Plants that feed machines with loose metal parts need a combined finger and suction gripper for a robot arm, with its own scanner, to empty bins without sorting. One arm serves several bins, and nothing may hang over them. The parts are mixed, often oily; some have a flat face, others only an edge or stem to hold. The way of picking changes from part to part. Hall light varies.

The buyer runs the cells and pays for repairs. Fitters must be able to take the tool down, change worn items and buy common spares locally. The price is in the middle of the market; a standing cell costs more than a good tool.

The arm brings a 6 mm air hose, an M12 cable and three M8 leads, in a conduit ending in a 43 mm rubber ball bush. The maker is a tooling builder with machining, sheet metal, welding, printing and electronics assembly, and suppliers for castings, mouldings, heat treatment and coatings.

| Need | Target or limit |
|---|---|
| Yearly volume | 100 |
| Wrist | ISO 9409-1-50-4-M6; 75 mm across behind the flange |
| Load | 1.5 kg by fingers, 1 kg by suction |
| Upward acceleration with load | 10 m/s² |
| Width gripped | up to 18 mm |
| Smallest flat for suction | 32 mm across |
| Bin depth, wrist outside | 280 mm |
| Flange to furthest working point | at most 410 mm |
| Size across the axis, without hoses | at most 230 x 230 mm |
| Idle picker clear of the working one | at least 20 mm |
| Change of picker | at most 0.5 s |
| Mass | at most 5.5 kg |
| Supply | 0.5 MPa air (0.6 at most); 24 V DC, 14 W |
| Knock on bin wall; conduit pull | 100 N each |
| Spare sensor inputs | at least 6 |
| Robot stop, or loss of air | part stays held |
| Removal from wrist | 10 minutes |

**Design reasoning**

**What the loads ask**

- Fingers: 1.5 x (9.8 + 10) = 30 N. With two oily pads at a friction of 0.2, each must press with 74 N.
- Suction: 1 x (9.8 + 10) = 20 N on a lip that fits a 32 mm flat.

**1. Two pickers, and only the light one moves**

A tool changer would need a trip to a rack for each change, which 0.5 s doesn't allow. Two fixed pickers at one depth would strike neighbouring parts. So one must advance and retreat. Moving the gripper means about 1 kg plus its 1.5 kg load; the cup's carriage and load come to about 1.4 kg. The cup moves.

Its travel is 100 mm. Drawn back, its lip is 53 mm behind the fingertips; driven out, it leads them by 47 mm. A sprung stem gives way by 10 mm and the bellows by about 12 mm, so 25 mm remain when pressed.

Cup and fingers stand on opposite sides of the frame, 160 mm apart. The cup's axis is 14.5 mm from the tool's outer edge there, so turning the wrist brings it close to a bin wall.

**2. A frame that leaves its top on the wrist**

Two 8 mm side plates join an 80 mm square end plate and a top plate. Both side plates are the same part. The flange screws are driven from inside the frame, where the finished frame would block a straight driver. So adapter and top plate go on the wrist first and stay there. The finished tool is pushed up onto them and held by six M4 screws from outside. Two dowels in open slots aim it.

**3. Camera and projector on one plate**

The scanner finds depth from the angle between camera and projector, so that angle must not drift. Both are fixed to one milled front plate, with their axes 74 mm apart. A wider base would measure depth better, but push the scanner further out in front.

Against hall light, the grid laser is red (660 nm), the ring light has red LEDs, and the camera looks through dark red acrylic. An O-ring grips this window, and a suction cup draws it out for replacement.

**4. Jaws driven by a wedge**

Two opposed cylinders would each need a 22 mm bore to give 190 N at 0.5 MPa, and a further link to keep the jaws central. One 32 mm piston with a two-slot wedge does both: 14 mm of piston move each jaw 10 mm.

- Rated piston force is 320 N: 320 x 1.4 / 2 = 224 N a jaw, about 190 N after a friction of 0.08 in the greased steel slots.
- The pads are 116 mm below the jaw pins. With 54 mm of guide and a friction of 0.15, 190 / (1 + 2 x 0.15 x 116 / 54) = 115 N reach each pad.
- Two pads at 0.2 hold 46 N against the 30 N needed.

The 54 mm come from a bar on each jaw that runs past the other; without it, the guided length would be under half the housing's width. The jaws are case-hardened 16MnCr5, ground, in a hard-anodised 7075 channel. With 190 N at the pad, the jaw's post sees about 150 MPa at its upper screw hole (16 Nm over 109 mm³, hole and sleeve seat taken off), and the finger about 170 MPa at its lower one (14 Nm over 81 mm³).

Fingers are 42CrMo4, 12 x 10 mm, with serrated pads. Two screws with centring sleeves let a fitter change one without realigning it.

**5. The suction slide**

Lifting 1.4 kg at 13 m/s² takes 32 N. A 16 mm bore gives 100 N upward and 75 N downward, which leaves room for seal friction and low pressure.

A size 9 ball rail does all the guiding. The rod's neck floats in a fork, so rod and rail can't fight. The piston bends this fork at each stop, both ways, so it is 7075 with a 3 mm root radius. The carriages are 48 mm apart and 28.9 mm long: 48 + 100 + 28.9 = 177 mm, hence a 180 mm rail.

At 400 mm/s, M6 shock absorbers with 6 mm of stroke stop the slide at 0.4² / 0.012 = 13 m/s². At 0.6 MPa the piston pushes upward with 121 N, so the upper one takes 0.11 J of motion and 0.72 J of push, less 0.08 J of weight: 0.75 J of its 1 J. The lower one takes slightly less, as the rod's side pushes with 90 N.

The 28 mm cup is rated 22 N at -60 kPa, so 31 N at the ejector's -84 kPa. Stopping at the lower end with 1 kg asks 23 N.

**6. Air, leads and a stop**

A robot stop cuts the current to the valves. With a closed centre, the jaws' grip would last only as long as the shut-in air. So they have a two-coil 5/2 valve that stays as last switched, and live air keeps the grip. The slide's 5/3 valve has a closed centre, and the slide stays where it is on shut-in air. The ejector's supply valve is normally open, so it sucks on. A spring over the gripper piston pushes the jaws shut if air fails.

An IO-Link distributor on the side gathers the tool's five switches and six valve coils, and has eight free M8 sockets. One vacuum tube and one lead follow the slide in free loops.

**How it is made, at 100 a year**

- Top, side, front and end plates, slide body, manifold and scanner housing: milled 6061, anodised. No tooling to pay off. Holes that must agree share a set-up.
- Where two dowels locate the slide or the scanner, the upper one stands in a slot 5 x 4.02 mm. It only aims, so hole spacing can't stop assembly.
- Covers, scanner nose, distributor housing and conduit ring: PA12 nylon powder printing, which forms their hollow and rounded shapes without a mould.
- Back plate and scanner panel: laser-cut 5052.
- Pistons and rod gland: turned brass. Piston rod: ground 303 stainless.
- Wedge: milled from 450 HB wear plate, bought hard, so it needs no heat treatment.
- Bought: rail, valves, ejector, switches, camera, laser, cup, fittings, absorbers, seals and screws. Seals, fittings and screws are standard sizes, sold locally; who stocks the others near the buyer is still to be checked.

**Order of assembly and service**

1. Fit adapter, top plate, bracket and conduit ring to the wrist.
2. On the bench, build the scanner and the valve block. Fix both, and the camera, to the front plate.
3. Fix this plate and the end plate, with light and window, to one side plate, and close the frame with the other.
4. Mount the slide body straight on, with its short supply tube already plugged in; the facing fittings are too close to plug it later. Add rail, table and cup carrier.
5. Mount the gripper as a finished unit with four screws.
6. With the back plate and its ejector still loose, plug in tubes and leads, and fit the distributor. Then fix the back plate, and add the slide's flow controls with their tubes, and the scanner covers.
7. Push the tool up, drive six screws, plug in the arm's lines.

Jaws and wedge are greased through a nipple, and the rail is oiled through a screw hole, each month.

**Check against the brief**

| Target | Verdict |
|---|---|
| Volume 100 | Met: no piece made in-house needs a mould or die; the cost must still be worked out and set against mid-market prices |
| Wrist | Met: at the top of its stroke the rod's end rises 8 mm behind the flange face, but the fork stays about 20 mm clear of a 75 mm wrist |
| 1.5 kg by fingers, 10 m/s² | Met by calculation for a part held near its centre of mass: 46 N against 30 N |
| 1 kg by suction, 10 m/s² | Met on a tight face near the part's centre of mass: 31 N against 20 N; off-centre parts to be tested |
| 18 mm grip | Met: 20 mm |
| 32 mm flat | Met: 28 mm cup |
| Scanner in varying hall light | To be tested on oily parts in the hall's brightest light: the aim may err by 1 mm a side on an 18 mm part, and by 2 mm on a 32 mm flat |
| 280 mm bin | Met: fingertips 319 mm from the flange |
| At most 410 mm | Met: 366 mm with the cup out |
| 230 x 230 mm | Met: about 204 x 185 mm |
| 20 mm clear | Met: about 25 mm at worst |
| 0.5 s change | To be tested: 0.25 s of travel, plus valve and stopping time |
| 5.5 kg | To be weighed; estimate 4.2 to 4.7 kg |
| Air to 0.6 MPa | To be pressure-tested |
| 24 V, 14 W | To be tested: four coils 6.4 W, camera 2.5, lights 1.6 and switches 1.2 leave 2.3 W for the boards and any added sensors |
| 100 N knock | Pushed inward at the cup carrier's floor, the rail meets it: 100 x 120.5 / 48 = 251 N on the lower carriage, rated 1,860 N. Pushed outward at its tip, a finger meets it with 100 x 85 / 81 = 105 MPa, and the jaw's post with 100 x 95 / 109 = 87 MPa; both steels yield above 400 MPa. Sideways knocks on the rail, the jaw guide and the cup stem, and any on the scanner's printed nose and the flow controls, are to be tested |
| 100 N conduit pull | Bracket screws met: 100 x 63.5 / 4.5 / 2 = 706 N on each M4, which breaks above 5 kN; printed ring, and its hold on the 43 mm bush, to be tested |
| 6 inputs | Met: 8 |
| Held at a robot stop | Suction: met, as the ejector sucks on. Fingers: met by calculation, as live air keeps up the grip: 46 N against 30 N |
| Held without air | Suction: as long as the cup is tight; the time on oily, uneven faces must be tested, and a vacuum reservoir added if the arm can't set the part down within it, though it slows each pick and release. Fingers: missed for heavy, oily parts |
| 10-minute removal | To be tested: six screws and five lines |

**Trade-offs, and what must change**

- The gripper spring gives 29 N closed and 56 N open. That is 8 to 16 N of hold at the pads before losses, and 1.5 kg weighs 15 N. Guide friction helps, but I don't count on it. A stronger spring would fight the opening stroke and need more height. Instead, the closing port needs a pilot-operated check valve with a hand bleed for loss of air. I still have to choose one for the M5 port, and find room for it and for a pilot tube from the opening line. How long it holds 1.5 kg must be tested.
- At a robot stop, the jaws' valve lets them finish a stroke they have begun. Hands must stay clear until the air is off, the check valve and the slide are bled and the spring has moved the jaws as far as they go.
- If the slide stops at its lower end while the arm lifts at 10 m/s², 1 kg asks 33 N, more than the cup holds. The robot's sequence must keep these apart. The jerk as the slide starts upward also needs testing.
- The slide has no brake, so leaks let it creep during a long stop. The creep must be measured with 1 kg on the cup, and a rod lock added if the part can strike anything. Its valve also shuts in air once the supply is off, so both its lines need a hand bleed.
- Beside the cup, the slide's flow controls reach 60 mm sideways from its axis, so parts low in a corner may be out of reach. Picks with the tool tilted must be tried there; if parts stay behind, sloping inserts must keep them out of the bin's corners.
- The free loops can snag, and must be checked at both ends of travel.

To the buyer: the model that follows doesn't yet show the check valve, the slide's bleeds, a rod lock, a vacuum reservoir or sloping inserts for the bin. I won't release the tool until the check valve and bleeds are in and the holding times of jaws and cup without air are proven. The corner trial need not delay it, if you can accept a few parts left in the bin.

design.py (build123d, millimetres) builds the pieces and their assembly, and ends with product, the parts list, where each made piece names the folder of its shop programs. Its other words: bodies: what moves as one, the first standing still; joins: how the copies of a body hold; joints: a tree, each at 0 in the pose drawn; stops: copies that meet at the end of a range; loops: pins that close a linkage; followers: pushed along until they touch; springs: their two ends; cables: drawn only; order: each copy with the way it comes from, and how far; show: about six seconds of the product at work; stands: false if it is held, hung or bolted down; mounted: what a wall, door or bench holds; along: threaded on before the wire is fixed; part_of: the larger machine; carries: the load of its use; yearly: how many are made in a year; spec: the ratings, loads, sizes and flows of such a product; drives: what moves each axis; tools: tool points with their payload. Part 1 of 4:

FILE: design.py
"""Bin-picking tool unit: two-finger gripper, sliding suction cup and grid scanner on one wrist frame."""
import functools
import math

from build123d import *


# ---------------------------------------------------------------- Frame
# Heights run up from the underside of the end plate, which is the tool's datum.
DATUM_Z = 94
LEAD_IN = 0.5
PLATE = 80  # top plate and end plate are square
PLATE_CORNER = 1
END_T, END_EDGE = 20, 9
WINDOW_D, WINDOW_T, WINDOW_PLAY, NOTCH_W, NOTCH_DEEP = 72, 6, 0.6, 32, 2.5  # the notches bare the window's edge
WINDOW_SEAL_Z, WINDOW_GROOVE, SEAL_LEAD_ANGLE = 4.2, 74, 30  # an O-ring, squeezed 13 %, grips the window, which a suction cup draws out
LIGHT_ROOM_D, LIGHT_ROOM_H, LENS_HOLE, LENS_LIP_Z = 66, 11, 34, 16.5
LENS_SEAL, LENS_SEAL_Z = (30, 24, 3), 19  # a foam ring under the lens's rim shuts the optics off from the valves' exhaust
TARGET_HOLES = [(x, y) for x in (-33, 33) for y in (-33, 33)]  # for the calibration target
TOP_Z, TOP_T, TOP_CORNER_CUT = 220, 10, 15
TOP_SPARE_HOLES = [(s * x, s * y) for x, y in ((8, -26), (22, -29), (31, -26)) for s in (1, -1)]
PILOT_HOLES = [(x, 0) for x in (-11, 0, 11)]
FLANGE_D, FLANGE_PILOT, FLANGE_PCD, FLANGE_PIN = 63, 31.5, 50, 6  # ISO 9409-1-50-4-M6
FLANGE_SCREWS = [(FLANGE_PCD / 2 * math.cos(a), FLANGE_PCD / 2 * math.sin(a)) for a in map(math.radians, range(45, 360, 90))]
FLANGE_PIN_AT = [(-FLANGE_PCD / 2, 0)]
FLANGE_PIN_SLOT = (7, 6.02)  # the pilot places the top plate; the pin stands in a radial slot, and only aims it
ADAPTER_T, ADAPTER_PILOT_H, ADAPTER_BORE, PILOT_PLAY = 12, 4, 22, 0.04
SIDE_W, SIDE_T, SIDE_LOW = 58, 8, END_EDGE
GRID = 10  # pitch of the M4 columns; the rows lie twice as far apart
GRID_ROWS = range(35, 216, 2 * GRID)
SIDE_END_ROWS = (15, TOP_Z + TOP_T / 2)
SIDE_SCREW_Y = (-2 * GRID, 2 * GRID)
TOP_SCREW_YS, TOP_SUNK_Y = (-2 * GRID, -GRID), 2 * GRID  # these hold the tool on its top plate, which stays on the wrist
LEDGE, KEY_OUT, KEY_SLOT = 1, 3.5, 4.05  # each side plate has a ledge for the top plate and an open slot for its dowel
SIDE_PORTS, SIDE_PORT_D = (45, 65, 85, 105, 185), 15
WALL_GROMMET, GROMMET_SEAT_D = dict(hole=12, bore_d=8, outer=16, panel=1.5, flange=2), 18
WALL_ROWS, EDGE_ROWS = (45, 105, 185), (65, 125, 165)  # screws of the front plate, and in the edges
SLIDE_DOWELS, GRIPPER_DOWELS = [(-GRID, 55), (-GRID, 135)], [(-GRID, 75), (GRID, 75)]
DOWEL_SLOT, SLOT_LEAD_IN = (5, 4.02), 0.3  # slide and scanner: the lower dowel places each; the upper one stands in a slot along their line, and only aims it
FRONT_Y, FRONT_T, FRONT_LOW, FRONT_HIGH = -23, 6, 22, 198
FRONT_LIGHTENING = [(x, z, 12, h) for x, z, h in ((-28, 80, 28), (-28, 132, 44), (28, 132, 44))]
FRONT_POCKETS, FRONT_SKIN = [(0, 36, 54, 22), (0, 186, 50, 18)], 2
HARNESS_Z, HARNESS_H, HARNESS_X = 85, 30, 36.5  # the leads' way from the frame to the distributor
BACK_T, BACK_LOW, BACK_HIGH, BACK_W = 1.5, 22, 218, 95
BACK_VENTS = [(x, z) for x in range(-30, 31, 12) for z in (188, 200)]
BACK_TUBE_SLOT, BACK_GROMMET, BACK_GROMMET_AT = (28, 135, 14, 40), dict(hole=8, bore_d=5, outer=12, panel=BACK_T, flange=1.8), (27, 80)
BUSHING_AT, BUSHING_HOLE, BUSHING_FLATS, MOVING_LEAD_D = (27, 104), 8, 7.3, 3.8  # the bushing that grips the slide's lead

# ---------------------------------------------------------------- Conduit ring
RING_D, RING_T, RING_BORE, RING_SEAT_D, RING_EDGE = 76, 17, 40, 43, 2
RING_AT, RING_TILT = (24, -82, 216), 15
RING_BOSS_W, RING_BOSS_OUT, RING_SCREW_X, RING_SCREW_GRIP = 50, 41, (-7, 7), 9
RING_SCOOP_D, RING_SCOOP_AT, RING_BLEND = 9, (24, -35), 2
BRACKET_W, BRACKET_H, BRACKET_SCREW_X, BRACKET_GRIP = 32, 22, (-11, 11), 2.5

# ---------------------------------------------------------------- Scanner
# Its sizes run from the lower edge of its back, which lies on the front plate.
SCANNER_Z, SCANNER_W, SCANNER_DEEP, SCANNER_H, SCANNER_SLOPE, SCANNER_EDGE = 41, 60, 76, 139, 15, 2
SCANNER_WALLS = dict(front=3, back=6, floor=6, roof=8)
SCANNER_ROOM_R, WEB_X, WEB_T = 16, -12, 4
WEB_WINDOW, WEB_LEAD_Z = (-39, 106, 50, 40), 108
SCANNER_SCREWS = [(x, z) for x in (-22, 22) for z in (14, 131)]
SCANNER_DOWELS, SCANNER_CABLE_HOLE, SCANNER_CABLE_D = [(22, 30), (-22, 62)], (2, 54.5), 13
PANEL_W, PANEL_H, PANEL_T, PANEL_R, PANEL_PLAY = 54, 133, 1, 2.5, 0.2
COVER_T, COVER_SCREWS = 3, [(-71, 5), (-11, 6), (-71, 134)]
PEG_D, PEG_L, PEG_Z, PEG_HOLE = 2.8, 4, 151, 3.2  # the fourth corner of each cover plugs into the front plate
BULGE_Y, BULGE_R, BULGE_H, BULGE_TOP, BULGE_BLEND, BULGE_WALL = -40, 38, 6, 102, 15, 2.5
PLUG_X, PLUG_YS, PLUG_SPOT_D, PLUG_SUNK = 23, (-50, -34, -18), 11, 2  # M8, IEC 61076-2-104
PLUG_FLANGE, PLUG_MOUTH, PLUG_STROKE, PLUG_NUT_TOP, PLUG_TAIL = 2.5, 9, 5.5, 11.5, 7  # heights over the seat
PLUG_HEAD_D, PLUG_TOP, PLUG_REACH = 9, 20.5, 22  # an angled plug draws off under the top plate with 2 to spare
NOSE_Y, NOSE_D, NOSE_WALL, NOSE_BACK, NOSE_EDGE = -51, 45, 3, -17.5, 1.5
NOSE_STEP_Y, NOSE_STEP_W, NOSE_WING_W, NOSE_WING_T = -39, 50, 78, 7
NOSE_FLANGE_T, NOSE_FLANGE_FRONT, NOSE_EAR = 3, -70, (-34, -48, 16, 24)
NOSE_SCREWS = [(s * x, y) for x, y in ((24, -64), (26, -45)) for s in (-1, 1)]
NOSE_GLASS_D, NOSE_GLASS_T, NOSE_APERTURE = 30, 2, 25
LASER_D, LASER_L, LASER_Z = 20, 85, -22
OPTIC_W, OPTIC_OUT, OPTIC_H, OPTIC_Z = 36, 16, 35, 20
OPTIC_SCREWS, OPTIC_SET_ZS = [(-13.5, 6), (-13.5, 29), (13.5, 17.5)], (8, 27)
BOARD_T = 1.6
DRIVER_W, DRIVER_H, DRIVER_AT, DRIVER_STANDOFF = 50, 70, (-40, 60), 5
DRIVER_HOLES = [(x, y) for x in (-21, 21) for y in (-22, 18)]
CAMERA_W, CAMERA_L, CAMERA_Z, LENS_D, LENS_L = 30, 34, 53, 30, 32  # C-mount
CAMERA_SCREWS = [(x, z) for x in (-10, 10) for z in (7, 27)]
LIGHT_D, LIGHT_BORE, LIGHT_LEAD_AT = 64, 35, (-27, 0)
LIGHT_SCREWS = [(x, y) for x in (-14, 14) for y in (-24, 24)]

# ---------------------------------------------------------------- Distributor
# Its sizes run from the middle of the lower edge of its back.
BOX_X, BOX_Z, BOX_W, BOX_H, BOX_DEEP, BOX_WALL, BOX_FRONT = 56, 52, 32, 124, 15, 2, 2.5
BOX_SCREWS, BOX_SINK = [(0, 5.5), (0, 102)], 3
SOCKETS = [(8.5 * (-1) ** k, 17 + 10.5 * k) for k in range(8)]  # M8, IEC 61076-2-104
SOCKET_D, TRUNK_AT, TRUNK_D, TRUNK_OUT = 9.5, (0, 114.5), 12, 10  # the trunk is M12, IEC 61076-2-101
OPEN_SOCKETS, CAP_D, CAP_T = (4, 6), 10, 2  # the others have screw caps
M8_PINS = {1: (1.7, 0), 3: (-1.7, 0), 4: (0, 1.7)}
M12_PINS = {k + 1: (2.5 * math.cos(a), 2.5 * math.sin(a)) for k, a in enumerate(map(math.radians, range(45, 360, 90)))}
LAMPS, LAMP_D = [(0, 16 + 11 * k) for k in range(8)], 3
LABEL_DIMPLES, BOX_SIDE_HOLES = [(14.5, 28 + 21 * k) for k in range(4)], [(-10.5, 6), (-10.5, 102)]
IO_W, IO_LOW, IO_HIGH, IO_Y, IO_SCREWS, BOX_BOSS_D = 27, 11, 121.5, -6.4, [(8.5, 27.5), (-8.5, 59), (8.5, 92), (-10, 114.5), (10, 114.5)], 8
IO_SOCKET_X, IO_SOCKET_ZS = 0, [HARNESS_Z + 7 * (k - 2.5) for k in range(6)]  # a socket for each lead stands behind the board, between the two rows of pins
MOUNT_T, MOUNT_H, MOUNT_INLET_D = 4, 143, 16
MOUNT_LEAD_SLOT = (1, 62, 8, 16)  # the leads of the slide's switches

# ---------------------------------------------------------------- Suction slide
# x runs out from the face of the side plate.
SLIDE_BACK, SLIDE_OUT = 70, 30  # travel each way from where it stands: the cup parks 53 behind the fingertips, and leads them by 47
SLIDE_T, SLIDE_FRONT, SLIDE_LOW, SLIDE_HIGH, SLIDE_HEAD_BACK, SLIDE_CORNER = 16, -20, 7, 193, 8, 6.5
SLIDE_POCKETS, SLIDE_POCKET_DEEP = [(-1.5, 85, 23, 46), (-4, 159, 18, 34)], 7
BARREL_T, BARREL_FRONT, BARREL_BACK, BARREL_LOW, BARREL_HIGH, BARREL_BEVEL = 22, 14, 40, -2, 140, 6  # the rod leaves it at the top
ROD_AT, SLIDE_BORE, ROD_D, ROD_THREAD, ROD_END = (11, 25), 16, 8, 5, 10
ROD_NECK, ROD_HEAD, FORK_SLOT, FORK_PLAY = 5, 3, 6, 0.1  # the rod's neck floats in a fork, so that only the rail guides
CLOSURE_D, CLOSURE_SUNK, CLOSURE_EDGE, CAP_L, GLAND_L, SLIDE_PISTON_L = 18, 3, 0.2, 6, 12, 16
PORT_RELIEF_D, PORT_RELIEF_L, BORE_MOUTH = 17, 5.3, 16.8  # the piston's seal passes each port free, and enters the bore by a cone
CIRCLIP_BORE, CIRCLIP_GROOVE, CIRCLIP_SLOT, CIRCLIP_T, CIRCLIP_LEAD_IN = 19, 20, 1.1, 1, 0.3  # DIN 472 19 x 1
SEAT_MOUTH, SEAT_LEAD_ANGLE, SEAT_BLEND = 18.8, 20, 1  # each closure's O-ring passes the circlip's groove free, and enters its seat by a rounded cone to ISO 3601-2
SEAL_CORD, SEAL_SLOT, SEAL_DEEP, RUNNING_PLAY = 1.5, 2, 1.25, 0.06  # O-ring grooves
PISTON_CORD, PISTON_SLOT, PISTON_DEEP = 2, 2.6, 1.7
SPIGOT_D, SPIGOT_CORD, SPIGOT_SEAT = 4, 1, (5.6, 1.5)  # O-rings on the vacuum switch's spigot, the stem's pipe and the piston screw's shank
SLIDE_PORT_ZS = (BARREL_LOW + CLOSURE_SUNK + CAP_L + 3, BARREL_HIGH - CLOSURE_SUNK - GLAND_L - 3)
SLIDE_PISTON_TOP = BARREL_HIGH - CLOSURE_SUNK - GLAND_L - 1 - SLIDE_BACK
SLIDE_SCREWS, SLIDE_SINK = [(y, z) for y in (-GRID, GRID) for z in (35, 115)], 6
LUG_T, LUG_W, LUG_L, STOP_AT, LUG_HOLE_Z = 25.5, 9, 17, (21, -15.5), 180
ABSORBER_D, ABSORBER_PITCH, ABSORBER_L, ABSORBER_STROKE, PLUNGER_D, PLUNGER_IN = 6, 0.75, 30, 6, 3, 8  # each takes 0.8 J of its 1: 1.4 kg at 400 mm/s, and the piston's push
INLET_AT, INLET_THREAD, INLET_PITCH = (8, SIDE_PORTS[-1]), 9.73, 0.907  # G1/8
TEE_X, TEE_END, TEE_NECK, TEE_LIP, TEE_W, TEE_DEEP = 9, 170, 4.4, 1.2, 6.4, 4.6  # slot for cylinder switches
SWITCH_L, SWITCH_T, SWITCH_SCREW, SLIDE_SWITCH_ZS = 20, 4.3, 5, (43, 147)
STRIP_W, STRIP_T, STRIP_L, STRIP_LIFT, STRIP_SCREW_Z, STRIP_HOLE_ZS = 10, 1.6, 35, 0.3, 30, (13, 19.5)  # covers the slot's open end; heights from there
RAIL_L, RAIL_Z, RAIL_W, RAIL_H, RAIL_WAIST, RAIL_PITCH, RAIL_SINK = 180, 100, 9, 6.5, 7.4, 20, 3.5  # miniature rail, size 9
RAIL_SCREWS, RAIL_SHOULDER = [(0, RAIL_PITCH * k) for k in range(-4, 5)], 1  # the rail is pressed to a shoulder that runs true to the bore
CARRIAGE_ZS, CARRIAGE_L, CARRIAGE_BLOCK, CARRIAGE_W, CARRIAGE_H, CARRIAGE_GAP = (56, 104), 28.9, 18.9, 20, 10, 2
CARRIAGE_SCREWS = [(y, z) for y in (-7.5, 7.5) for z in (-5, 5)]
TABLE_T, TABLE_W, TABLE_LOW, TABLE_HIGH, TABLE_SINK, OIL_Z, OIL_BORE = 5, 28, 2, 172, 2.6, 121, 2
DOG_Z, DOG_L, DOG_T, DOG_MAGNET = 63, 33, 9, (5, 0, 3)
DOG_SCREWS = [(STOP_AT[1], DOG_Z + z) for z in (4.5, DOG_L - 4.5)]
CARRIER_X, CARRIER_Z = SLIDE_T + CARRIAGE_H + TABLE_T, -20
CARRIER_W, CARRIER_L, CARRIER_WEB, CARRIER_FLANGE, CARRIER_WALL, CARRIER_FLOOR = 30, 189, 3.5, 7, 2.5, 7
CHEEK_OUT, CHEEK_H, CHEEK_HOLE = 25, 16, (12, 18)
CARRIER_SCREWS = [(0, 127), (0, 144), (0, 161), (-7, 8), (7, 8)]  # the last two tie its foot to the table
FORK_Z, FORK_T, FORK_W, FORK_REACH = TABLE_HIGH, 5, 14, 5
FORK_ROOT, FOOT_CORNER = 3, 1.5  # radii between fork and foot, which the piston bends both ways, and on the foot's edge next to the rod
END_BLOCK_T, END_BLOCK_YS, END_BLOCK_LOW, END_BLOCK_SCREWS = 8, (6, 13), 152, [(9.5, 157), (9.5, 167)]  # its foot
BLOCK_Z, BLOCK_OUT, BLOCK_W, BLOCK_H, BLOCK_SEAT, BLOCK_GROOVE = 99, 20.5, 21, 36, (17, -2), (4, 3, 1)
BLOCK_SCREWS, BLOCK_PASSAGE_Z, CLIP_SCREW, BLOCK_DIMPLE = [(-6, -1), (6, -1)], 10, (12, 1), (7, -4)
CARTRIDGE_D, CARTRIDGE_L, CARTRIDGE_OUT, CARTRIDGE_COLLAR, CARTRIDGE_PRESS = 8, 7, 4.5, 10, 0.08
VACUUM_SWITCH_T, VACUUM_SWITCH_LOW, CLIP_T, CLIP_W, CLIP_START, CLIP_HOOK = 7, -14, 1, 11, 3, 7.5
STEM_X, STEM_D, STEM_TRAVEL = 14, 8, 10  # from the carrier's back
STEM_HEAD_D, STEM_HEAD_T, STEM_PIN_D, STEM_PIN_L, STEM_PIN_IN, STEM_PIN_AT = 18, 3, 3, 20, 5.5, (-7, 0)  # a slot in the head runs on the pin, so the cup can't turn
PIPE_D, PIPE_BORE, PIPE_L, PIPE_IN, PIPE_PLAY = 4, 3, 96, 8, 0.3  # the vacuum's pipe rises with the stem, into the switch block
PIPE_GLAND_L = 5
GUIDE_D, GUIDE_H, GUIDE_PILOT, GUIDE_PRESS, GUIDE_ROOM = 20, 20, 18, 0.05, 12
SLEEVE_D, SLEEVE_BORE, SLEEVE_DOWN, SLEEVE_FLOOR, SLEEVE_PLAY = 15, 12, 26, 2, 0.1
STEM_SPRING = dict(wire=0.9, outer=11.5, active_coils=10, free_length=52, fitted_length=SLEEVE_DOWN - SLEEVE_FLOOR + GUIDE_ROOM)
NIPPLE_AF, NIPPLE_H, NIPPLE_THREAD_L, NIPPLE_D = 15, 7.5, 8, 7
CUP_D, CUP_NECK_D, CUP_NECK_L, CUP_WAIST, CUP_FOLD, CUP_WALL, CUP_STRETCH = 28, 11, 8, 12, 13, 1.8, 0.3

# ---------------------------------------------------------------- Finger gripper
GRIPPER_Z, GRIPPER_T, GRIPPER_W, GRIPPER_EDGE, GRIPPER_BEVEL = 25, 38, 64, 3, 13
JAW_STROKE, GRIP_STROKE, GRIP_BORE, GRIP_ROD_D = 10, 14, 32, 10
JAW_GUIDE_H, JAW_GUIDE_FLOOR, JAW_GUIDE_BRIDGE, JAW_W, JAW_NECK = 30, 4, 12, 16, 10
BAR_Z, BAR_OUT, BAR_END, BAR_PLAY, BAR_RUNNING_PLAY, BAR_RELIEF = 20, 12, 25, 0.2, 0.1, 0.8  # each jaw's bar runs past the other jaw, and guides it over 54 or more
JAW_ROOT, JAW_BEVEL, POST_SLOT, GREASE_Z = 0.5, 3, 11.2, 12
JAW_NOSE, JAW_FORK, JAW_PIN, PIN_D, PIN_L, PIN_PRESS = 4, 26.5, (8, 25), 4, 15, 0.016
POST_IN, POST_OUT, POST_L, POST_ROOT = 10, 21.5, 24, 2.2
WEDGE_T, WEDGE_W, WEDGE_LOW, WEDGE_SHOULDER, WEDGE_TOP_W, WEDGE_SLOT, WEDGE_SPARE = 8, 46, 6.5, 13, 25, 4.06, 0.5
TONGUE_W, TONGUE_SLOT_L = 6, 12  # the wedge's tongue runs in the guide's floor, and takes the thrust of a finger that touches alone
GRIP_CYLINDER_H, WEDGE_ROOM, GRIP_BORE_Z, GRIP_ROD_SEAL_Z = 53, (10, 48, GRIP_STROKE + 0.5), 24, 19.5  # from the cylinder's underside
GRIP_PISTON_Z, GRIP_PISTON_T, GRIP_SCREW_SINK, GRIP_MAGNET = 25, 9, 5.5, (18, 8, 4)
GRIP_PORTS = [(-5.5, 25.5), (5.5, 46.5)]  # open, close
GRIP_RIB_W, GRIP_TEE_YS, GRIP_SWITCH_ZS, JAW_LEAD_Z = 20, (4.5, -4.5), (26.5, 40.5), 166  # the switches lie 21 from the magnet's axis
LID_T, LID_POCKET_TOP = 10, 8
SPRING_SEAT_D, SPRING_SUNK = 26.6, 2.5  # the spring stands in the lid's pocket and in a seat in the piston's crown
LID_PILOT_H = GRIP_CYLINDER_H - GRIP_PISTON_Z - GRIP_PISTON_T - GRIP_STROKE
GRIP_SPRING = dict(wire=1.8, outer=26, active_coils=4, free_length=45, fitted_length=SPRING_SUNK + GRIP_STROKE + LID_PILOT_H + LID_POCKET_TOP)
GRIP_SCREWS, GRIP_DOWELS = [(x, s * y) for x, y in ((-15.5, 13), (15.5, 27.5)) for s in (-1, 1)], [(-15.5, 0), (15.5, 0)]
GRIPPER_SCREWS = [(y, z) for y in (-2 * GRID, 2 * GRID) for z in (75, 95)]  # on the side plate's grid
FINGER_W, FINGER_T, FINGER_TOP, FINGER_SCREW_ZS, CENTRING_D, CENTRING_L = 12, 10, -2, (-7, -17), 6, 4
FINGER_KNEE_IN, FINGER_KNEE_OUT, FINGER_PAD, FINGER_TIP, FINGER_TIP_W = -59, -74, -80, -102, 6
SERRATIONS, SERRATION_DEEP = [FINGER_PAD - 2 - 1.5 * k for k in range(13)], 0.5

# ---------------------------------------------------------------- Valves and ejector
MANIFOLD_Z, MANIFOLD_W, MANIFOLD_T, MANIFOLD_LOW, MANIFOLD_HIGH = 135, 32, 24, -31, 37
PORT_Y, PORT_PITCH, STATION_X, MANIFOLD_SCREWS = 17, 12, 8, [(-8, -18), (8, 18)]
TUBE_ZS = (MANIFOLD_Z - PORT_PITCH, MANIFOLD_Z + PORT_PITCH)
LINE_PORTS = [(0, z) for z in (*TUBE_ZS, JAW_LEAD_Z)]  # the gripper's leads and tubes pass the side plate here
VALVE_W, VALVE_H, VALVE_L, COIL_L, VALVE_SCREWS = 14, 20, 62, 26, [(-3, -18), (3, 18)]
EJECTOR_AT, EJECTOR_W, EJECTOR_T, EJECTOR_H, EJECTOR_SCREWS = (-6, 25), 48, 16, 80, [(-16, 15), (16, 40)]
EJECTOR_SUPPLY_X, EJECTOR_VACUUM_X, EJECTOR_COLLAR = 4, -14, 5

# ---------------------------------------------------------------- Standard parts
PITCH = {2.5: 0.45, 3: 0.5, 4: 0.7, 5: 0.8, 6: 1}
CLEAR = {2.5: 2.9, 3: 3.4, 4: 4.5, 5: 5.5, 6: 6.6}
CAP_HEAD = {2.5: (4.5, 2), 3: (5.5, 2.5), 4: (7, 3), 6: (10, 5)}  # ISO 4762: head and key
BUTTON_HEAD = {2.5: (4.7, 1.4, 1.5), 3: (5.7, 1.65, 2), 4: (7.6, 2.2, 2.5)}  # ISO 7380: head, height and key
COUNTERBORE = {3: (6, 3.3), 4: (7.5, 4.4), 6: (11, 6.5)}
COUNTERSINK = 2.24  # ISO 10642: head over thread
FITTING = {4: dict(af=10, body=9.8, h=14.5, collar=2.2), 6: dict(af=12, body=11.8, h=16.5, collar=2.5)}
ELBOW = {4: dict(body=10.5, h=12, reach=18.5), 6: dict(body=12.8, h=13, reach=21)}
FITTING_THREAD_L, FITTING_BORE = 4, 2.5
DOWEL_PRESS = 0.02
DOWEL_PLAY = 0.02  # in the holes that the gripper's two pairs of dowels slip into
GREASE_NIPPLE_D = 6  # thread, major diameter
GREASE_NIPPLE_DEEP = 5.5  # length of the thread
GREASE_NIPPLE_AF = 7  # hexagon, across flats
GREASE_NIPPLE_BODY = 3  # height of the hexagon
GREASE_NIPPLE_ANGLE = 0  # the head's lean from the thread's axis
GREASE_NIPPLE_Z = 3  # height at which the head's axis leaves the thread's
GREASE_NIPPLE_OUT = 0  # along the head's axis to its foot
GREASE_NIPPLE_HEAD = 6.5  # diameter of the head's bead, which the coupler grips

UP, DOWN = (Align.CENTER, Align.CENTER, Align.MIN), (Align.CENTER, Align.CENTER, Align.MAX)
SIDES = {"+X": (1, 0, 0), "-X": (-1, 0, 0), "+Y": (0, 1, 0), "-Y": (0, -1, 0), "+Z": (0, 0, 1), "-Z": (0, 0, -1)}
hole_table = []


def piece(make):
    """Builds a piece once, and keeps the table of its holes with it."""
    @functools.cache
    @functools.wraps(make)
    def built(*sizes):
        hole_table.clear()
        part = make(*sizes)
        built.holes = list(hole_table)
        return part
    return built


def on(side, level, spots):
    """Places on the face that looks toward side and lies at level; each spot gives the two other coordinates."""
    k = "XYZ".index(side[1])
    return [Location(Plane(origin=(*spot[:k], level, *spot[k:]), z_dir=SIDES[side])) for spot in spots]


def shifted(spots, a=0, b=0):
    return [(u + a, v + b) for u, v in spots]


def outline(plane, points, radius=0):
    """A closed polygon on plane; a third number, or radius, rounds a corner."""
    with BuildSketch() as sketch:
        with BuildLine():
            Polyline([p[:2] for p in points], close=True)
        make_face()
        for p in points:
            if r := p[2] if len(p) > 2 else radius:
                fillet(sketch.vertices().sort_by_distance((p[0], p[1], 0))[0], r)
    return plane * sketch.sketch.face()


def turned(points, radius=0):
    """A solid of revolution about z from (radius, z) points."""
    return Solid.revolve(outline(Plane.XZ, points, radius), 360, Axis.Z)


def bore(places, steps, through, above=0, **sizes):
    """Cuts a hole of (diameter, depth) steps at each place; a blind one ends in the drill's point."""
    d, depth = steps[-1]
    points = [(0, above), *([(steps[0][0] / 2, above)] if above else []), *((a / 2, -b) for a, b in steps), (0, -depth - (0 if through else d / 2 * math.tan(math.radians(20))))]
    with Locations(*places):
        add(turned(points), mode=Mode.SUBTRACT)
    hole_table.extend(dict(place=place, through=through, above=above, **sizes) for place in places)


def mouth(d, seat=None, cone=0):
    """The first steps of a hole: a counterbore (diameter, depth), a 90 degree cone, or plain."""
    if seat:
        return [(seat[0], 0), seat, (d, seat[1])]
    return [(cone, 0), (d, (cone - d) / 2)] if cone else [(d, 0)]


def drilled(places, d, depth, through=True, seat=None, cone=0, above=0):
    bore(places, [*mouth(d, seat, cone), (d, depth)], through, above, drill=d, depth=depth, seat=seat, cone=cone)


def tapped(places, d, thread, through=False, pitch=None, depth=None, seat=None, above=0):
    """A thread of that length; its core hole runs on to depth, or by three pitches."""
    pitch = pitch or PITCH[d]
    core, depth = round(d - pitch, 1), depth or (thread if through else thread + 3 * pitch)
    steps = [*mouth(d, seat), (d, thread), *([(core, thread), (core, depth)] if depth > thread else [])]
    bore(places, steps, through, above, drill=core, depth=depth, seat=seat, tap=(d, pitch, thread))


def reamed(places, d, length, through=False, lead=0.3):
    """An H7 hole with a lead-in; one that grips a dowel is reamed under size by DOWEL_PRESS."""
    core, depth = round(d - (0.2 if d < 12 else 0.3), 1), length if through else length + 1
    steps = [*mouth(d, cone=d + 2 * lead), (d, length), *([] if through else [(core, length), (core, depth)])]
    bore(places, steps, through, drill=core, depth=depth, cone=d + 2 * lead, ream=(d, length))


def screw_holes(places, d, depth, sunk=None):
    """Counterbored clearance holes for cap screws."""
    drilled(places, CLEAR[d], depth, seat=(COUNTERBORE[d][0], sunk or COUNTERBORE[d][1]))


def sunk_holes(places, d, depth):
    drilled(places, CLEAR[d], depth, cone=COUNTERSINK * d)


def groove(r, floor, z, width):
    """Profile points of a groove centred on z in the wall at radius r, in the direction of rising z."""
    return [(r, z - width / 2), (floor, z - width / 2), (floor, z + width / 2), (r, z + width / 2)]


def tee_bar(play, deep, length, lip=TEE_LIP):
    """The section of a switch slot, less play, along +z; +y runs into the slot."""
    neck, head = TEE_NECK / 2 - play, TEE_W / 2 - play
    with BuildPart() as bar:
        extrude(outline(Plane.XY, [(neck, 0), (neck, lip), (head, lip), (head, deep), (-head, deep), (-head, lip), (-neck, lip), (-neck, 0)]), amount=length, dir=(0, 0, 1))
    return bar.part


def grommet_holes(places, depth):
    """The wall is thinned to the grommet's groove."""
    drilled(places, WALL_GROMMET["hole"], depth, seat=(GROMMET_SEAT_D, depth - WALL_GROMMET["panel"]))


def pockets(plane, spots, depth, radius=6.2):
    """Cuts pockets of (u, v, width, height) into the face on plane."""
    with BuildSketch(plane) as areas:
        for u, v, w, h in spots:
            with Locations((u, v)):
                RectangleRounded(w, h, radius)
    extrude(areas.sketch, amount=depth, mode=Mode.SUBTRACT)


def switch_slot(x, y, low, high):
    """Cuts a T-slot for cylinder switches along z in the -y face at y; both ends are round."""
    for w, start, end in ((TEE_NECK, 0, TEE_LIP), (TEE_W, TEE_LIP, TEE_DEEP)):
        with BuildSketch(Plane.XZ.offset(-y - start)) as slot:
            with Locations((x, (low + high) / 2)):
                SlotCenterToCenter(high - low, w, rotation=90)
        extrude(slot.sketch, amount=end - start, dir=(0, 1, 0), mode=Mode.SUBTRACT)


# ================================================================ Frame
@piece
def make_flange_adapter():
    r, pilot = FLANGE_D / 2, (FLANGE_PILOT - PILOT_PLAY) / 2
    lower = [(ADAPTER_BORE / 2, -ADAPTER_PILOT_H), (pilot - LEAD_IN, -ADAPTER_PILOT_H), (pilot, LEAD_IN - ADAPTER_PILOT_H), (pilot, 0), (r - LEAD_IN, 0), (r, LEAD_IN)]
    with BuildPart() as adapter:
        revolve(outline(Plane.XZ, [*lower, *((a, ADAPTER_T - b) for a, b in reversed(lower))]), Axis.Z)
        drilled(on("+Z", ADAPTER_T, FLANGE_SCREWS), CLEAR[6], ADAPTER_T)
        reamed(on("+Z", ADAPTER_T, FLANGE_PIN_AT), FLANGE_PIN - DOWEL_PRESS, ADAPTER_T, through=True)
    return adapter.part


TOP_X = PLATE / 2 + LEDGE - PILOT_PLAY / 2


@piece
def make_top_plate():
    with BuildPart() as plate:
        with BuildSketch():
            RectangleRounded(2 * TOP_X, PLATE, PLATE_CORNER)
        extrude(amount=TOP_T)
        with Locations(*[Pos(-TOP_X, s * PLATE / 2) * Rot(0, 0, 45) for s in (-1, 1)]):  # corners on the gripper's side
            Box(TOP_CORNER_CUT, TOP_CORNER_CUT, TOP_T, align=UP, mode=Mode.SUBTRACT)
        chamfer(plate.faces().sort_by(Axis.Z)[0].edges(), LEAD_IN)
        with Locations((0, 0, TOP_T)):  # seat of the adapter's pilot
            Cylinder(FLANGE_PILOT / 2, ADAPTER_PILOT_H + 0.5, align=DOWN, mode=Mode.SUBTRACT)
        chamfer(plate.faces().sort_by(Axis.Z)[-1].inner_wires().edges(), LEAD_IN)
        with BuildSketch():  # slot of the flange's pin
            with Locations(*FLANGE_PIN_AT):
                SlotOverall(*FLANGE_PIN_SLOT)
        extrude(amount=TOP_T, mode=Mode.SUBTRACT)
        chamfer(plate.edges(Select.LAST).group_by(Axis.Z)[-1], LEAD_IN)
        screw_holes(on("-Z", 0, FLANGE_SCREWS), 6, TOP_T)
        tapped(on("-Z", 0, TOP_SPARE_HOLES), 5, TOP_T, through=True)
        drilled(on("-Z", 0, PILOT_HOLES), 5, TOP_T - ADAPTER_PILOT_H - 0.5)
        for side, s in (("+X", 1), ("-X", -1)):
            tapped(on(side, s * TOP_X, [(s * y, TOP_T / 2) for y in (*TOP_SCREW_YS, TOP_SUNK_Y)]), 4, 10.5)
            reamed(on(side, s * TOP_X, [(0, TOP_T / 2)]), 4 - DOWEL_PRESS, 9)
        tapped(on("-Y", -PLATE / 2, [(RING_AT[0] + x, TOP_T / 2) for x in BRACKET_SCREW_X]), 4, 7)
    return plate.part


@piece
def make_end_plate():
    half, top = PLATE / 2, PLATE / 2 - (END_T - END_EDGE)
    with BuildPart() as plate:
        extrude(outline(Plane.YZ, [(-half, 0), (half, 0), (half, END_EDGE), (top, END_T), (-top, END_T), (-half, END_EDGE)]), amount=half, both=True)
        for d, depth in ((WINDOW_D, WINDOW_T), (LIGHT_ROOM_D, LIGHT_ROOM_H), (LENS_HOLE, LENS_LIP_Z), (LENS_SEAL[1], END_T)):
            Cylinder(d / 2, depth, align=UP, mode=Mode.SUBTRACT)
        chamfer(plate.faces().sort_by(Axis.Z)[0].inner_wires().edges(), LEAD_IN)
        Box(NOTCH_W, PLATE, NOTCH_DEEP, align=UP, mode=Mode.SUBTRACT)
        with Locations((0, 0, WINDOW_SEAL_Z)):
            Cylinder(WINDOW_GROOVE / 2, SEAL_SLOT, mode=Mode.SUBTRACT)
        with Locations((0, 0, LENS_SEAL_Z)):  # seat of the foam ring
            Cylinder(LENS_SEAL[0] / 2 + 0.5, END_T, align=UP, mode=Mode.SUBTRACT)
        tapped(on("-Z", 0, TARGET_HOLES), 4, 6)
        tapped(on("-Z", LIGHT_ROOM_H, LIGHT_SCREWS), 2.5, 5.5)
        drilled(on("-Z", LIGHT_ROOM_H, [LIGHT_LEAD_AT]), 7, END_T - LIGHT_ROOM_H)  # the ring light's board shuts it
        for side, x in (("+X", half), ("-X", -half)):
            tapped(on(side, x, [(y, SIDE_END_ROWS[0]) for y in SIDE_SCREW_Y]), 4, 10)
            reamed(on(side, x, [(0, SIDE_END_ROWS[0])]), 4 - DOWEL_PRESS, 6)
    return plate.part


KEY_FLOOR = LEDGE + KEY_OUT + 0.5
SIDE_SUNK_SCREWS = [*((y, SIDE_END_ROWS[0]) for y in SIDE_SCREW_Y), (TOP_SUNK_Y, SIDE_END_ROWS[1])]
SIDE_PROUD_SCREWS = [(y, SIDE_END_ROWS[1]) for y in TOP_SCREW_YS]


@piece
def make_side_plate():
    (low, high), top, dowels = SIDE_END_ROWS, TOP_Z + TOP_T, sorted({*SLIDE_DOWELS, *GRIPPER_DOWELS})
    grid = [(k * GRID, z) for z in GRID_ROWS for k in (-2, -1, 1, 2) if (k * GRID, z) not in dowels]
    grid += [(0, GRID_ROWS[-1]), (GRID, high)]
    with BuildPart() as plate:
        with BuildSketch(Plane.YZ):
            with Locations((0, SIDE_LOW)):
                RectangleRounded(SIDE_W, top - SIDE_LOW, PLATE_CORNER, align=(Align.CENTER, Align.MIN))
        extrude(amount=SIDE_T)
        with Locations((0, 0, TOP_Z)):
            Box(2 * LEDGE, SIDE_W, TOP_T, align=UP, mode=Mode.SUBTRACT)
        with BuildSketch(Plane.YZ):  # slot of the top plate's dowel, with a flared mouth
            with Locations((0, top)):
                SlotCenterToCenter(TOP_T, KEY_SLOT, rotation=90)
                Rectangle(KEY_SLOT + LEAD_IN, KEY_SLOT + LEAD_IN, rotation=45)
        extrude(amount=KEY_FLOOR, mode=Mode.SUBTRACT)
        with BuildSketch(Plane.YZ):  # slot of the slide's upper dowel
            with Locations(SLIDE_DOWELS[1]):
                SlotOverall(*DOWEL_SLOT, rotation=90)
        extrude(amount=SIDE_T, mode=Mode.SUBTRACT)
        chamfer(plate.edges(Select.LAST).group_by(Axis.X)[-1], SLOT_LEAD_IN)
        tapped(on("+X", SIDE_T, grid), 4, SIDE_T, through=True)
        reamed(on("+X", SIDE_T, [SLIDE_DOWELS[0], (0, low)]), 4, SIDE_T, through=True)
        reamed(on("+X", SIDE_T, GRIPPER_DOWELS), 4 + DOWEL_PLAY, SIDE_T, through=True)
        drilled(on("+X", SIDE_T, [(0, high)]), 3.8, SIDE_T - KEY_FLOOR)
        drilled(on("+X", SIDE_T, SIDE_PROUD_SCREWS), CLEAR[4], SIDE_T - LEDGE)
        drilled(on("+X", SIDE_T, [(0, z) for z in SIDE_PORTS]), SIDE_PORT_D, SIDE_T, cone=SIDE_PORT_D + 2 * LEAD_IN)
        grommet_holes(on("+X", SIDE_T, LINE_PORTS), SIDE_T)
        screw_holes(on("+X", SIDE_T, SIDE_SUNK_SCREWS), 4, SIDE_T)
        screw_holes(on("+X", SIDE_T, [(y, z) for y in SIDE_SCREW_Y for z in WALL_ROWS]), 3, SIDE_T)
        for side, y in (("-Y", -SIDE_W / 2), ("+Y", SIDE_W / 2)):
            tapped(on(side, y, [(SIDE_T / 2, z) for z in EDGE_ROWS]), 3, 7.5)
    return plate.part


CAMERA_PAD = -CAMERA_W / 2 - FRONT_Y  # the pad brings the camera onto the tool's axis


@piece
def make_front_plate():
    """The stiff wall that ties projector and camera together; y runs back from its front."""
    half, notch, low, high = PLATE / 2, 2 * HARNESS_X - PLATE / 2 - 1, HARNESS_Z - HARNESS_H / 2, HARNESS_Z + HARNESS_H / 2
    lower, upper = shifted(SCANNER_DOWELS, 0, SCANNER_Z)
    with BuildPart() as plate:
        extrude(outline(Plane.XZ, [(-half, FRONT_LOW), (half, FRONT_LOW), (half, low), (notch, low, 4.5), (notch, high, 4.5), (half, high), (half, FRONT_HIGH), (-half, FRONT_HIGH)]), amount=FRONT_T, dir=(0, 1, 0))
        with BuildSketch(Plane.XZ):
            with Locations((0, CAMERA_Z + CAMERA_L / 2)):
                RectangleRounded(CAMERA_W, CAMERA_L, 2)
        extrude(amount=-CAMERA_PAD)
        with BuildSketch(Plane.XZ):
            for x, z, w, h in FRONT_LIGHTENING:
                with Locations((x, z)):
                    SlotOverall(h, w, rotation=90)
        extrude(amount=-FRONT_T, mode=Mode.SUBTRACT)
        pockets(Plane.XZ.offset(-FRONT_T), FRONT_POCKETS, FRONT_T - FRONT_SKIN)
        drilled(on("-Y", 0, [(s * (SCANNER_W + COVER_T) / 2, SCANNER_Z + PEG_Z) for s in (-1, 1)]), PEG_HOLE, FRONT_T)
        screw_holes(on("-Y", 0, shifted(CAMERA_SCREWS, 0, CAMERA_Z)), 3, CAMERA_PAD)
        sunk_holes(on("-Y", 0, shifted(MANIFOLD_SCREWS, 0, MANIFOLD_Z)), 4, FRONT_T)
        drilled(on("-Y", 0, shifted(SCANNER_SCREWS, 0, SCANNER_Z)), CLEAR[4], FRONT_T)
        reamed(on("-Y", 0, [lower]), 4, FRONT_T, through=True)
        with BuildSketch(Plane.XZ):  # slot of the scanner's upper dowel
            with Locations(upper):
                SlotOverall(*DOWEL_SLOT, rotation=math.degrees(math.atan2(upper[1] - lower[1], upper[0] - lower[0])))
        extrude(amount=-FRONT_T, mode=Mode.SUBTRACT)
        chamfer(plate.edges(Select.LAST).group_by(Axis.Y)[0], SLOT_LEAD_IN)
        grommet_holes(on("-Y", 0, shifted([SCANNER_CABLE_HOLE], 0, SCANNER_Z)), FRONT_T)
        for side, x in (("+X", half), ("-X", -half)):
            tapped(on(side, x, [(FRONT_T / 2, z) for z in WALL_ROWS]), 3, 8.5)
    return plate.part


BACK_SCREWS = [(s * (PLATE + SIDE_T) / 2, z) for s in (-1, 1) for z in EDGE_ROWS]
CLINCH_HOLE = 4.2


@piece
def make_back_plate():
    """Lies flat; its y is the tool's height."""
    x, z, w, h = BACK_TUBE_SLOT
    with BuildSketch() as bushing_hole:
        Circle(BUSHING_HOLE / 2)
        Rectangle(2 * BUSHING_HOLE, BUSHING_FLATS, mode=Mode.INTERSECT)
    with BuildPart() as plate:
        with BuildSketch():
            with Locations((0, BACK_LOW)):
                RectangleRounded(BACK_W, BACK_HIGH - BACK_LOW, 3, align=(Align.CENTER, Align.MIN))
            for spots, d in ((BACK_SCREWS, CLEAR[3]), (BACK_VENTS, 7), ([BACK_GROMMET_AT], BACK_GROMMET["hole"]), (shifted(EJECTOR_SCREWS, *EJECTOR_AT), CLINCH_HOLE)):
                with Locations(*spots):
                    Circle(d / 2, mode=Mode.SUBTRACT)
            with Locations((x, z)):
                SlotOverall(h, w, rotation=90, mode=Mode.SUBTRACT)
            with Locations(BUSHING_AT):
                add(bushing_hole.sketch, mode=Mode.SUBTRACT)
        extrude(amount=BACK_T)
    return plate.part


RING_ON_BRACKET = Pos(0, RING_AT[1] + PLATE / 2, RING_AT[2] - TOP_Z) * Rot(RING_TILT, 0, 0)
RING_SCREWS = [(x, RING_T / 2) for x in RING_SCREW_X]
BRACKET_SCREWS = [(x, TOP_T / 2) for x in BRACKET_SCREW_X]


def bracket_front(z):
    """y of the bracket's slanted face, on which the ring lies, at the height z."""
    pad = (RING_ON_BRACKET * Pos(0, RING_D / 2, 0)).position
    return pad.Y - (z - pad.Z) * math.tan(math.radians(RING_TILT))


@piece
def make_ring_bracket():
    thick = -bracket_front(TOP_T / 2)
    with BuildPart() as bracket:
        extrude(outline(Plane.YZ, [(0, 0), (0, BRACKET_H), (bracket_front(BRACKET_H), BRACKET_H), (bracket_front(0), 0)]), amount=BRACKET_W / 2, both=True)
        drilled(on("-Y", -thick, BRACKET_SCREWS), CLEAR[4], thick, seat=(8, thick - BRACKET_GRIP), above=2)
        tapped([RING_ON_BRACKET * place for place in on("-Y", RING_D / 2, RING_SCREWS)], 4, 9.5, through=True)
    return bracket.part


@piece
def make_conduit_ring():
    with BuildPart() as ring:
        Cylinder(RING_D / 2, RING_T, align=UP)
        fillet(ring.edges().filter_by(GeomType.CIRCLE).sort_by(Axis.Z)[0], RING_EDGE)
        with BuildSketch(Plane.XZ):  # the boss in front
            with Locations((0, RING_T / 2)):
                RectangleRounded(RING_BOSS_W, RING_T - 1, RING_T / 2 - 1.5)
        extrude(amount=RING_BOSS_OUT)
        fillet(ring.faces().sort_by(Axis.Y)[0].edges(), RING_BLEND)
        Box(BRACKET_W, RING_D / 2, RING_T, align=(Align.CENTER, Align.MIN, Align.MIN))  # the pad behind
        Cylinder(RING_BORE / 2, RING_T, align=UP, mode=Mode.SUBTRACT)
        with Locations((0, 0, RING_T / 2)):  # the rubber ball bush of the arm's conduit snaps into this seat
            Sphere(RING_SEAT_D / 2, mode=Mode.SUBTRACT)
        with Locations(*on("-Y", RING_SCOOP_AT[1], [(s * RING_SCOOP_AT[0], RING_T / 2) for s in (-1, 1)])):
            Cylinder(RING_SCOOP_D / 2, RING_T, align=UP, mode=Mode.SUBTRACT)
        seat = RING_BOSS_OUT + RING_D / 2 - RING_SCREW_GRIP
        screw_holes(on("-Y", -RING_BOSS_OUT, RING_SCREWS), 4, seat + RING_SCREW_GRIP, sunk=seat)
    return ring.part


# ================================================================ Scanner
def roof(y):
    """Height of the scanner's sloping top at y."""
    return SCANNER_H + (y + SCANNER_DEEP) * math.tan(math.radians(SCANNER_SLOPE))


SCANNER_SIDE = [(0, 0), (0, roof(0)), (-SCANNER_DEEP, SCANNER_H), (-SCANNER_DEEP, 0)]
PLUG_SEATS = [(PLUG_X, y, round(roof(y - PLUG_SPOT_D / 2) - PLUG_SUNK, 1)) for y in PLUG_YS]
DRIVER_SCREWS = [(DRIVER_AT[0] - x, DRIVER_AT[1] + y) for x, y in DRIVER_HOLES]


@piece
def make_scanner_housing():
    half, wall = SCANNER_W / 2, SCANNER_WALLS
    back, front = -wall["back"], wall["front"] - SCANNER_DEEP
    room = [(back, wall["floor"]), (back, roof(back) - wall["roof"]), (front, roof(front) - wall["roof"]), (front, wall["floor"])]
    with BuildPart() as housing:
        extrude(outline(Plane.YZ, SCANNER_SIDE), amount=half, both=True)
        extrude(outline(Plane.YZ.offset(WEB_X), room, SCANNER_ROOM_R), amount=half - WEB_X, dir=(1, 0, 0), mode=Mode.SUBTRACT)  # optics bay
        extrude(outline(Plane.YZ.offset(WEB_X - WEB_T), room, SCANNER_ROOM_R), amount=half, dir=(-1, 0, 0), mode=Mode.SUBTRACT)  # electronics bay
        pockets(Plane.YZ.offset(WEB_X), [WEB_WINDOW], -WEB_T, radius=12)
        with BuildSketch(Plane.XZ.offset(SCANNER_DEEP)):  # recess of the panel
            with Locations((0, SCANNER_H / 2)):
                RectangleRounded(PANEL_W + 2 * PANEL_PLAY, PANEL_H + 2 * PANEL_PLAY, PANEL_R + PANEL_PLAY)
        extrude(amount=-PANEL_T / 2, mode=Mode.SUBTRACT)
        for side, x in (("+X", half), ("-X", -half)):
            tapped(on(side, x, COVER_SCREWS), 4, 8.5)
        drilled(on("-X", WEB_X - WEB_T, shifted(OPTIC_SCREWS, NOSE_Y, OPTIC_Z)), CLEAR[4], WEB_T)
        tapped(on("-X", WEB_X - WEB_T, DRIVER_SCREWS), 3, WEB_T, through=True)
        tapped(on("+Y", 0, SCANNER_SCREWS), 4, wall["back"] + 6, through=True)
        reamed(on("+Y", 0, SCANNER_DOWELS), 4 - DOWEL_PRESS, wall["back"], through=True)
        drilled(on("+Y", 0, [SCANNER_CABLE_HOLE]), SCANNER_CABLE_D, wall["back"], cone=SCANNER_CABLE_D + 2 * LEAD_IN)
        drilled(on("-Z", 0, [(0, NOSE_Y)]), LASER_D + 1, wall["floor"] + 2)
        tapped(on("-Z", 0, NOSE_SCREWS), 3, wall["floor"] + 4, through=True)
        for x, y, z in PLUG_SEATS:
            tapped(on("+Z", roof(y), [(x, y)]), 8, wall["roof"] + 7, through=True, pitch=0.75, seat=(PLUG_SPOT_D, roof(y) - z), above=2)
    return housing.part


@piece
def make_scanner_panel():
    with BuildPart() as panel:
        with BuildSketch():
            RectangleRounded(PANEL_W, PANEL_H, PANEL_R)
        extrude(amount=PANEL_T)
    return panel.part

def bulge(r, low):
    """A round-topped column whose flank stands out of the cover."""
    with BuildPart() as column:
        with BuildSketch(Plane.XZ):
            with BuildLine():
                Polyline((0, BULGE_TOP + r), (0, low), (r, low), (r, BULGE_TOP))
                RadiusArc((r, BULGE_TOP), (0, BULGE_TOP + r), -r)
            make_face()
        revolve(axis=Axis.Z)
    return Pos(COVER_T + BULGE_H - BULGE_R, BULGE_Y, 0) * Rot(0, 0, 180) * column.part


@piece
def make_right_scanner_cover():
    with BuildPart() as swell:
        add(bulge(BULGE_R, 0))
        split(bisect_by=Plane.YZ.offset(COVER_T / 2))
    with BuildPart() as cover:
        extrude(outline(Plane.YZ, SCANNER_SIDE), amount=COVER_T, dir=(1, 0, 0))
        fillet(cover.edges().filter_by(Axis.Z).group_by(Axis.Y)[0].sort_by(Axis.X)[-1], SCANNER_EDGE)
        add(swell.part)
        foot = [e for e in cover.edges() if abs(e.bounding_box().max.X - COVER_T) < 0.01 and e.bounding_box().size.X < 0.01 and e.center().Z > 1 and abs(e.center().Y - BULGE_Y) < 25 and e.center().Z < SCANNER_H - 10]
        fillet(foot, BULGE_BLEND)
        add(bulge(BULGE_R - BULGE_WALL, SCANNER_WALLS["floor"]), mode=Mode.SUBTRACT)
        with Locations(*on("+Y", 0, [(COVER_T / 2, PEG_Z)])):
            add(turned([(0, 0), (PEG_D / 2, 0), (PEG_D / 2, PEG_L - LEAD_IN), (PEG_D / 2 - LEAD_IN, PEG_L), (0, PEG_L)]))
        drilled(on("+X", COVER_T, COVER_SCREWS), CLEAR[4], COVER_T)
    return cover.part


@piece
def make_left_scanner_cover():
    with BuildPart() as cover:
        add(mirror(make_right_scanner_cover(), Plane.YZ, mode=Mode.PRIVATE))
    return cover.part


@piece
def make_scanner_nose():
    """Its origin is on the projector's axis, in the face that lies on the housing."""
    r, step, wing, back, low = NOSE_D / 2, NOSE_STEP_W / 2, NOSE_WING_W / 2, NOSE_BACK - NOSE_Y, -SCANNER_Z
    y = NOSE_STEP_Y - NOSE_Y
    right = [(r, 0), (r, y, 3), (step, y + step - r, 3), (step, back - NOSE_WING_T, 2), (wing, back - NOSE_WING_T, 4), (wing, back)]
    with BuildPart() as nose:
        extrude(outline(Plane.XY, [*right, *((-p[0], *p[1:]) for p in reversed(right))]), amount=SCANNER_Z, dir=(0, 0, -1))
        Cylinder(r, SCANNER_Z, align=DOWN)
        bottom = nose.faces().sort_by(Axis.Z)[0]
        fillet(bottom.edges().sort_by(Axis.Y)[:-1], NOSE_EDGE)
        with BuildSketch():
            with Locations((0, back)):
                RectangleRounded(SCANNER_W, NOSE_BACK - NOSE_FLANGE_FRONT, 4, align=(Align.CENTER, Align.MAX))
            with Locations((NOSE_EAR[0], NOSE_EAR[1] - NOSE_Y)):  # ear for a cable tie
                RectangleRounded(*NOSE_EAR[2:], 2)
            with Locations((NOSE_EAR[0] - 4, NOSE_EAR[1] - NOSE_Y - 7)):
                Circle(2, mode=Mode.SUBTRACT)
        extrude(amount=-NOSE_FLANGE_T)
        with BuildSketch():
            with Locations((0, (back - r) / 2)):
                RectangleRounded(NOSE_D - 2 * NOSE_WALL, back + r - 2 * NOSE_WALL, r - NOSE_WALL - 0.1)
        extrude(amount=low + NOSE_WALL + NOSE_GLASS_T, mode=Mode.SUBTRACT)
        drilled(on("-Z", low, [(0, 0)]), NOSE_APERTURE, NOSE_WALL + NOSE_GLASS_T, seat=(NOSE_GLASS_D + 0.4, NOSE_GLASS_T))
        drilled(on("-Z", -NOSE_FLANGE_T, shifted(NOSE_SCREWS, 0, -NOSE_Y)), CLEAR[3], NOSE_FLANGE_T)
    return nose.part


@piece
def make_optical_carrier():
    """Its origin is on the projector's axis."""
    half = OPTIC_W / 2
    with BuildPart() as carrier:
        extrude(outline(Plane.XY, [(WEB_X, -half), (4, -half, 2), (OPTIC_OUT, -6, 2), (OPTIC_OUT, 6, 2), (4, half, 2), (WEB_X, half)]), amount=OPTIC_H)
        reamed(on("+Z", OPTIC_H, [(0, 0)]), LASER_D, OPTIC_H, through=True, lead=LEAD_IN)
        tapped(on("-X", WEB_X, OPTIC_SCREWS), 4, 7.5)
        tapped(on("+X", OPTIC_OUT, [(0, z) for z in OPTIC_SET_ZS]), 4, OPTIC_OUT - LASER_D / 2 + 0.5, through=True)
    return carrier.part


def seal_lead(radial, angle=SEAL_LEAD_ANGLE):
    """Length of the cone that squeezes an O-ring by radial."""
    return radial / math.tan(math.radians(angle))


@piece
def make_camera_window():
    r = (WINDOW_D - WINDOW_PLAY) / 2
    with BuildPart() as window:
        revolve(outline(Plane.XZ, [(0, 0), (r, 0), (r, WINDOW_T - seal_lead(LEAD_IN)), (r - LEAD_IN, WINDOW_T), (0, WINDOW_T)]), Axis.Z)
    return window.part


@piece
def make_projector_board():
    with BuildPart() as board:
        with BuildSketch():
            RectangleRounded(DRIVER_W, DRIVER_H, 2)
            with Locations(*DRIVER_HOLES):
                Circle(3.2 / 2, mode=Mode.SUBTRACT)
        extrude(amount=BOARD_T)
    return board.part


@piece
def make_ring_light_board():
    with BuildPart() as board:
        with BuildSketch():
            Circle(LIGHT_D / 2)
            Circle(LIGHT_BORE / 2, mode=Mode.SUBTRACT)
            with Locations(*LIGHT_SCREWS):
                Circle(2.7 / 2, mode=Mode.SUBTRACT)
        extrude(amount=BOARD_T)
    return board.part


# ================================================================ Distributor
@piece
def make_distributor_housing():
    inside, board = BOX_DEEP - BOX_FRONT, IO_Y - BOARD_T
    with BuildPart() as housing:
        Box(BOX_W, BOX_DEEP, BOX_H, align=(Align.CENTER, Align.MAX, Align.MIN))
        fillet(housing.faces().sort_by(Axis.Y)[0].edges(), 0.8)
        with Locations((0, 0, BOX_WALL)):
            Box(BOX_W - 2 * BOX_WALL, inside, BOX_H - 2 * BOX_WALL, align=(Align.CENTER, Align.MAX, Align.MIN), mode=Mode.SUBTRACT)
        with Locations(*on("+Y", -inside, BOX_SCREWS)):
            Cylinder(BOX_BOSS_D / 2, inside, align=UP)
            Cylinder(BOX_BOSS_D / 2 + 1, BOX_SINK - BOX_FRONT + 2.5, align=UP)
        with Locations(*on("+Y", -inside, IO_SCREWS)):
            Cylinder(5.5 / 2, inside + board, align=UP)
        with Locations(*on("-Y", -BOX_DEEP, [TRUNK_AT])):
            Cone(8.5, 7.5, 3, align=UP)
        with Locations((-BOX_W / 2, 0, HARNESS_Z - BOX_Z)):  # way of the leads
            Box(3 * BOX_WALL, 2 * 5.5, HARNESS_H, mode=Mode.SUBTRACT)
        screw_holes(on("-Y", -BOX_DEEP, BOX_SCREWS), 4, BOX_DEEP, sunk=BOX_SINK)
        drilled(on("-Y", -BOX_DEEP, SOCKETS), SOCKET_D + 0.4, BOX_FRONT, cone=SOCKET_D + 1.4)
        drilled(on("-Y", -BOX_DEEP - 3, [TRUNK_AT]), TRUNK_D + 0.4, BOX_FRONT + 3)
        drilled(on("-Y", -BOX_DEEP, LAMPS), LAMP_D + 0.2, BOX_FRONT)
        drilled(on("-Y", -BOX_DEEP, LABEL_DIMPLES), 1.2, 1, through=False)
        drilled(on("+X", BOX_W / 2, BOX_SIDE_HOLES), 3, 0.8)
        drilled(on("+Y", board, IO_SCREWS), 1.7, 5.6)
    return housing.part


MOUNT_SCREWS = [((PLATE + SIDE_T) / 2 - BOX_X, z - BOX_Z) for z in EDGE_ROWS]


@piece
def make_distributor_plate():
    """Its origin is that of the distributor, whose back it closes."""
    left, right, notch = -BOX_W / 2 - 1, BOX_W / 2, -BOX_W / 2 + 6
    low, high = (HARNESS_Z - BOX_Z + s * HARNESS_H / 2 for s in (-1, 1))
    with BuildPart() as plate:
        extrude(outline(Plane.XZ, [(left, 0, 1), (right, 0, 1), (right, MOUNT_H, 2), (left, MOUNT_H, 2), (left, high), (notch, high, 3.5), (notch, low, 3.5), (left, low)]), amount=MOUNT_T, dir=(0, 1, 0))
        with BuildSketch(Plane.XZ):
            with Locations(MOUNT_LEAD_SLOT[:2]):
                SlotOverall(MOUNT_LEAD_SLOT[3], MOUNT_LEAD_SLOT[2], rotation=90)
        extrude(amount=-MOUNT_T, mode=Mode.SUBTRACT)
        drilled(on("-Y", 0, [(PLATE / 2 + SIDE_T + INLET_AT[0] - BOX_X, INLET_AT[1] - BOX_Z)]), MOUNT_INLET_D, MOUNT_T)
        sunk_holes(on("-Y", 0, MOUNT_SCREWS), 3, MOUNT_T)
        tapped(on("-Y", 0, BOX_SCREWS), 4, MOUNT_T, through=True)
    return plate.part


@piece
def make_distributor_board():
    """Lies flat; its x and y are the distributor's x and z."""
    with BuildPart() as board:
        with BuildSketch():
            with Locations((0, IO_LOW)):
                RectangleRounded(IO_W, IO_HIGH - IO_LOW, 1, align=(Align.CENTER, Align.MIN))
            with Locations(BOX_SCREWS[1]):
                Circle(BOX_BOSS_D / 2 + 0.3, mode=Mode.SUBTRACT)
            with Locations(*IO_SCREWS):
                Circle(2.4 / 2, mode=Mode.SUBTRACT)
        extrude(amount=BOARD_T)
    return board.part


# ================================================================ Suction slide
BARREL_ENDS = [("-Z", BARREL_LOW, CAP_L), ("+Z", BARREL_HIGH, GLAND_L)]
LUG_ZS = (SLIDE_LOW, SLIDE_HIGH - LUG_L)
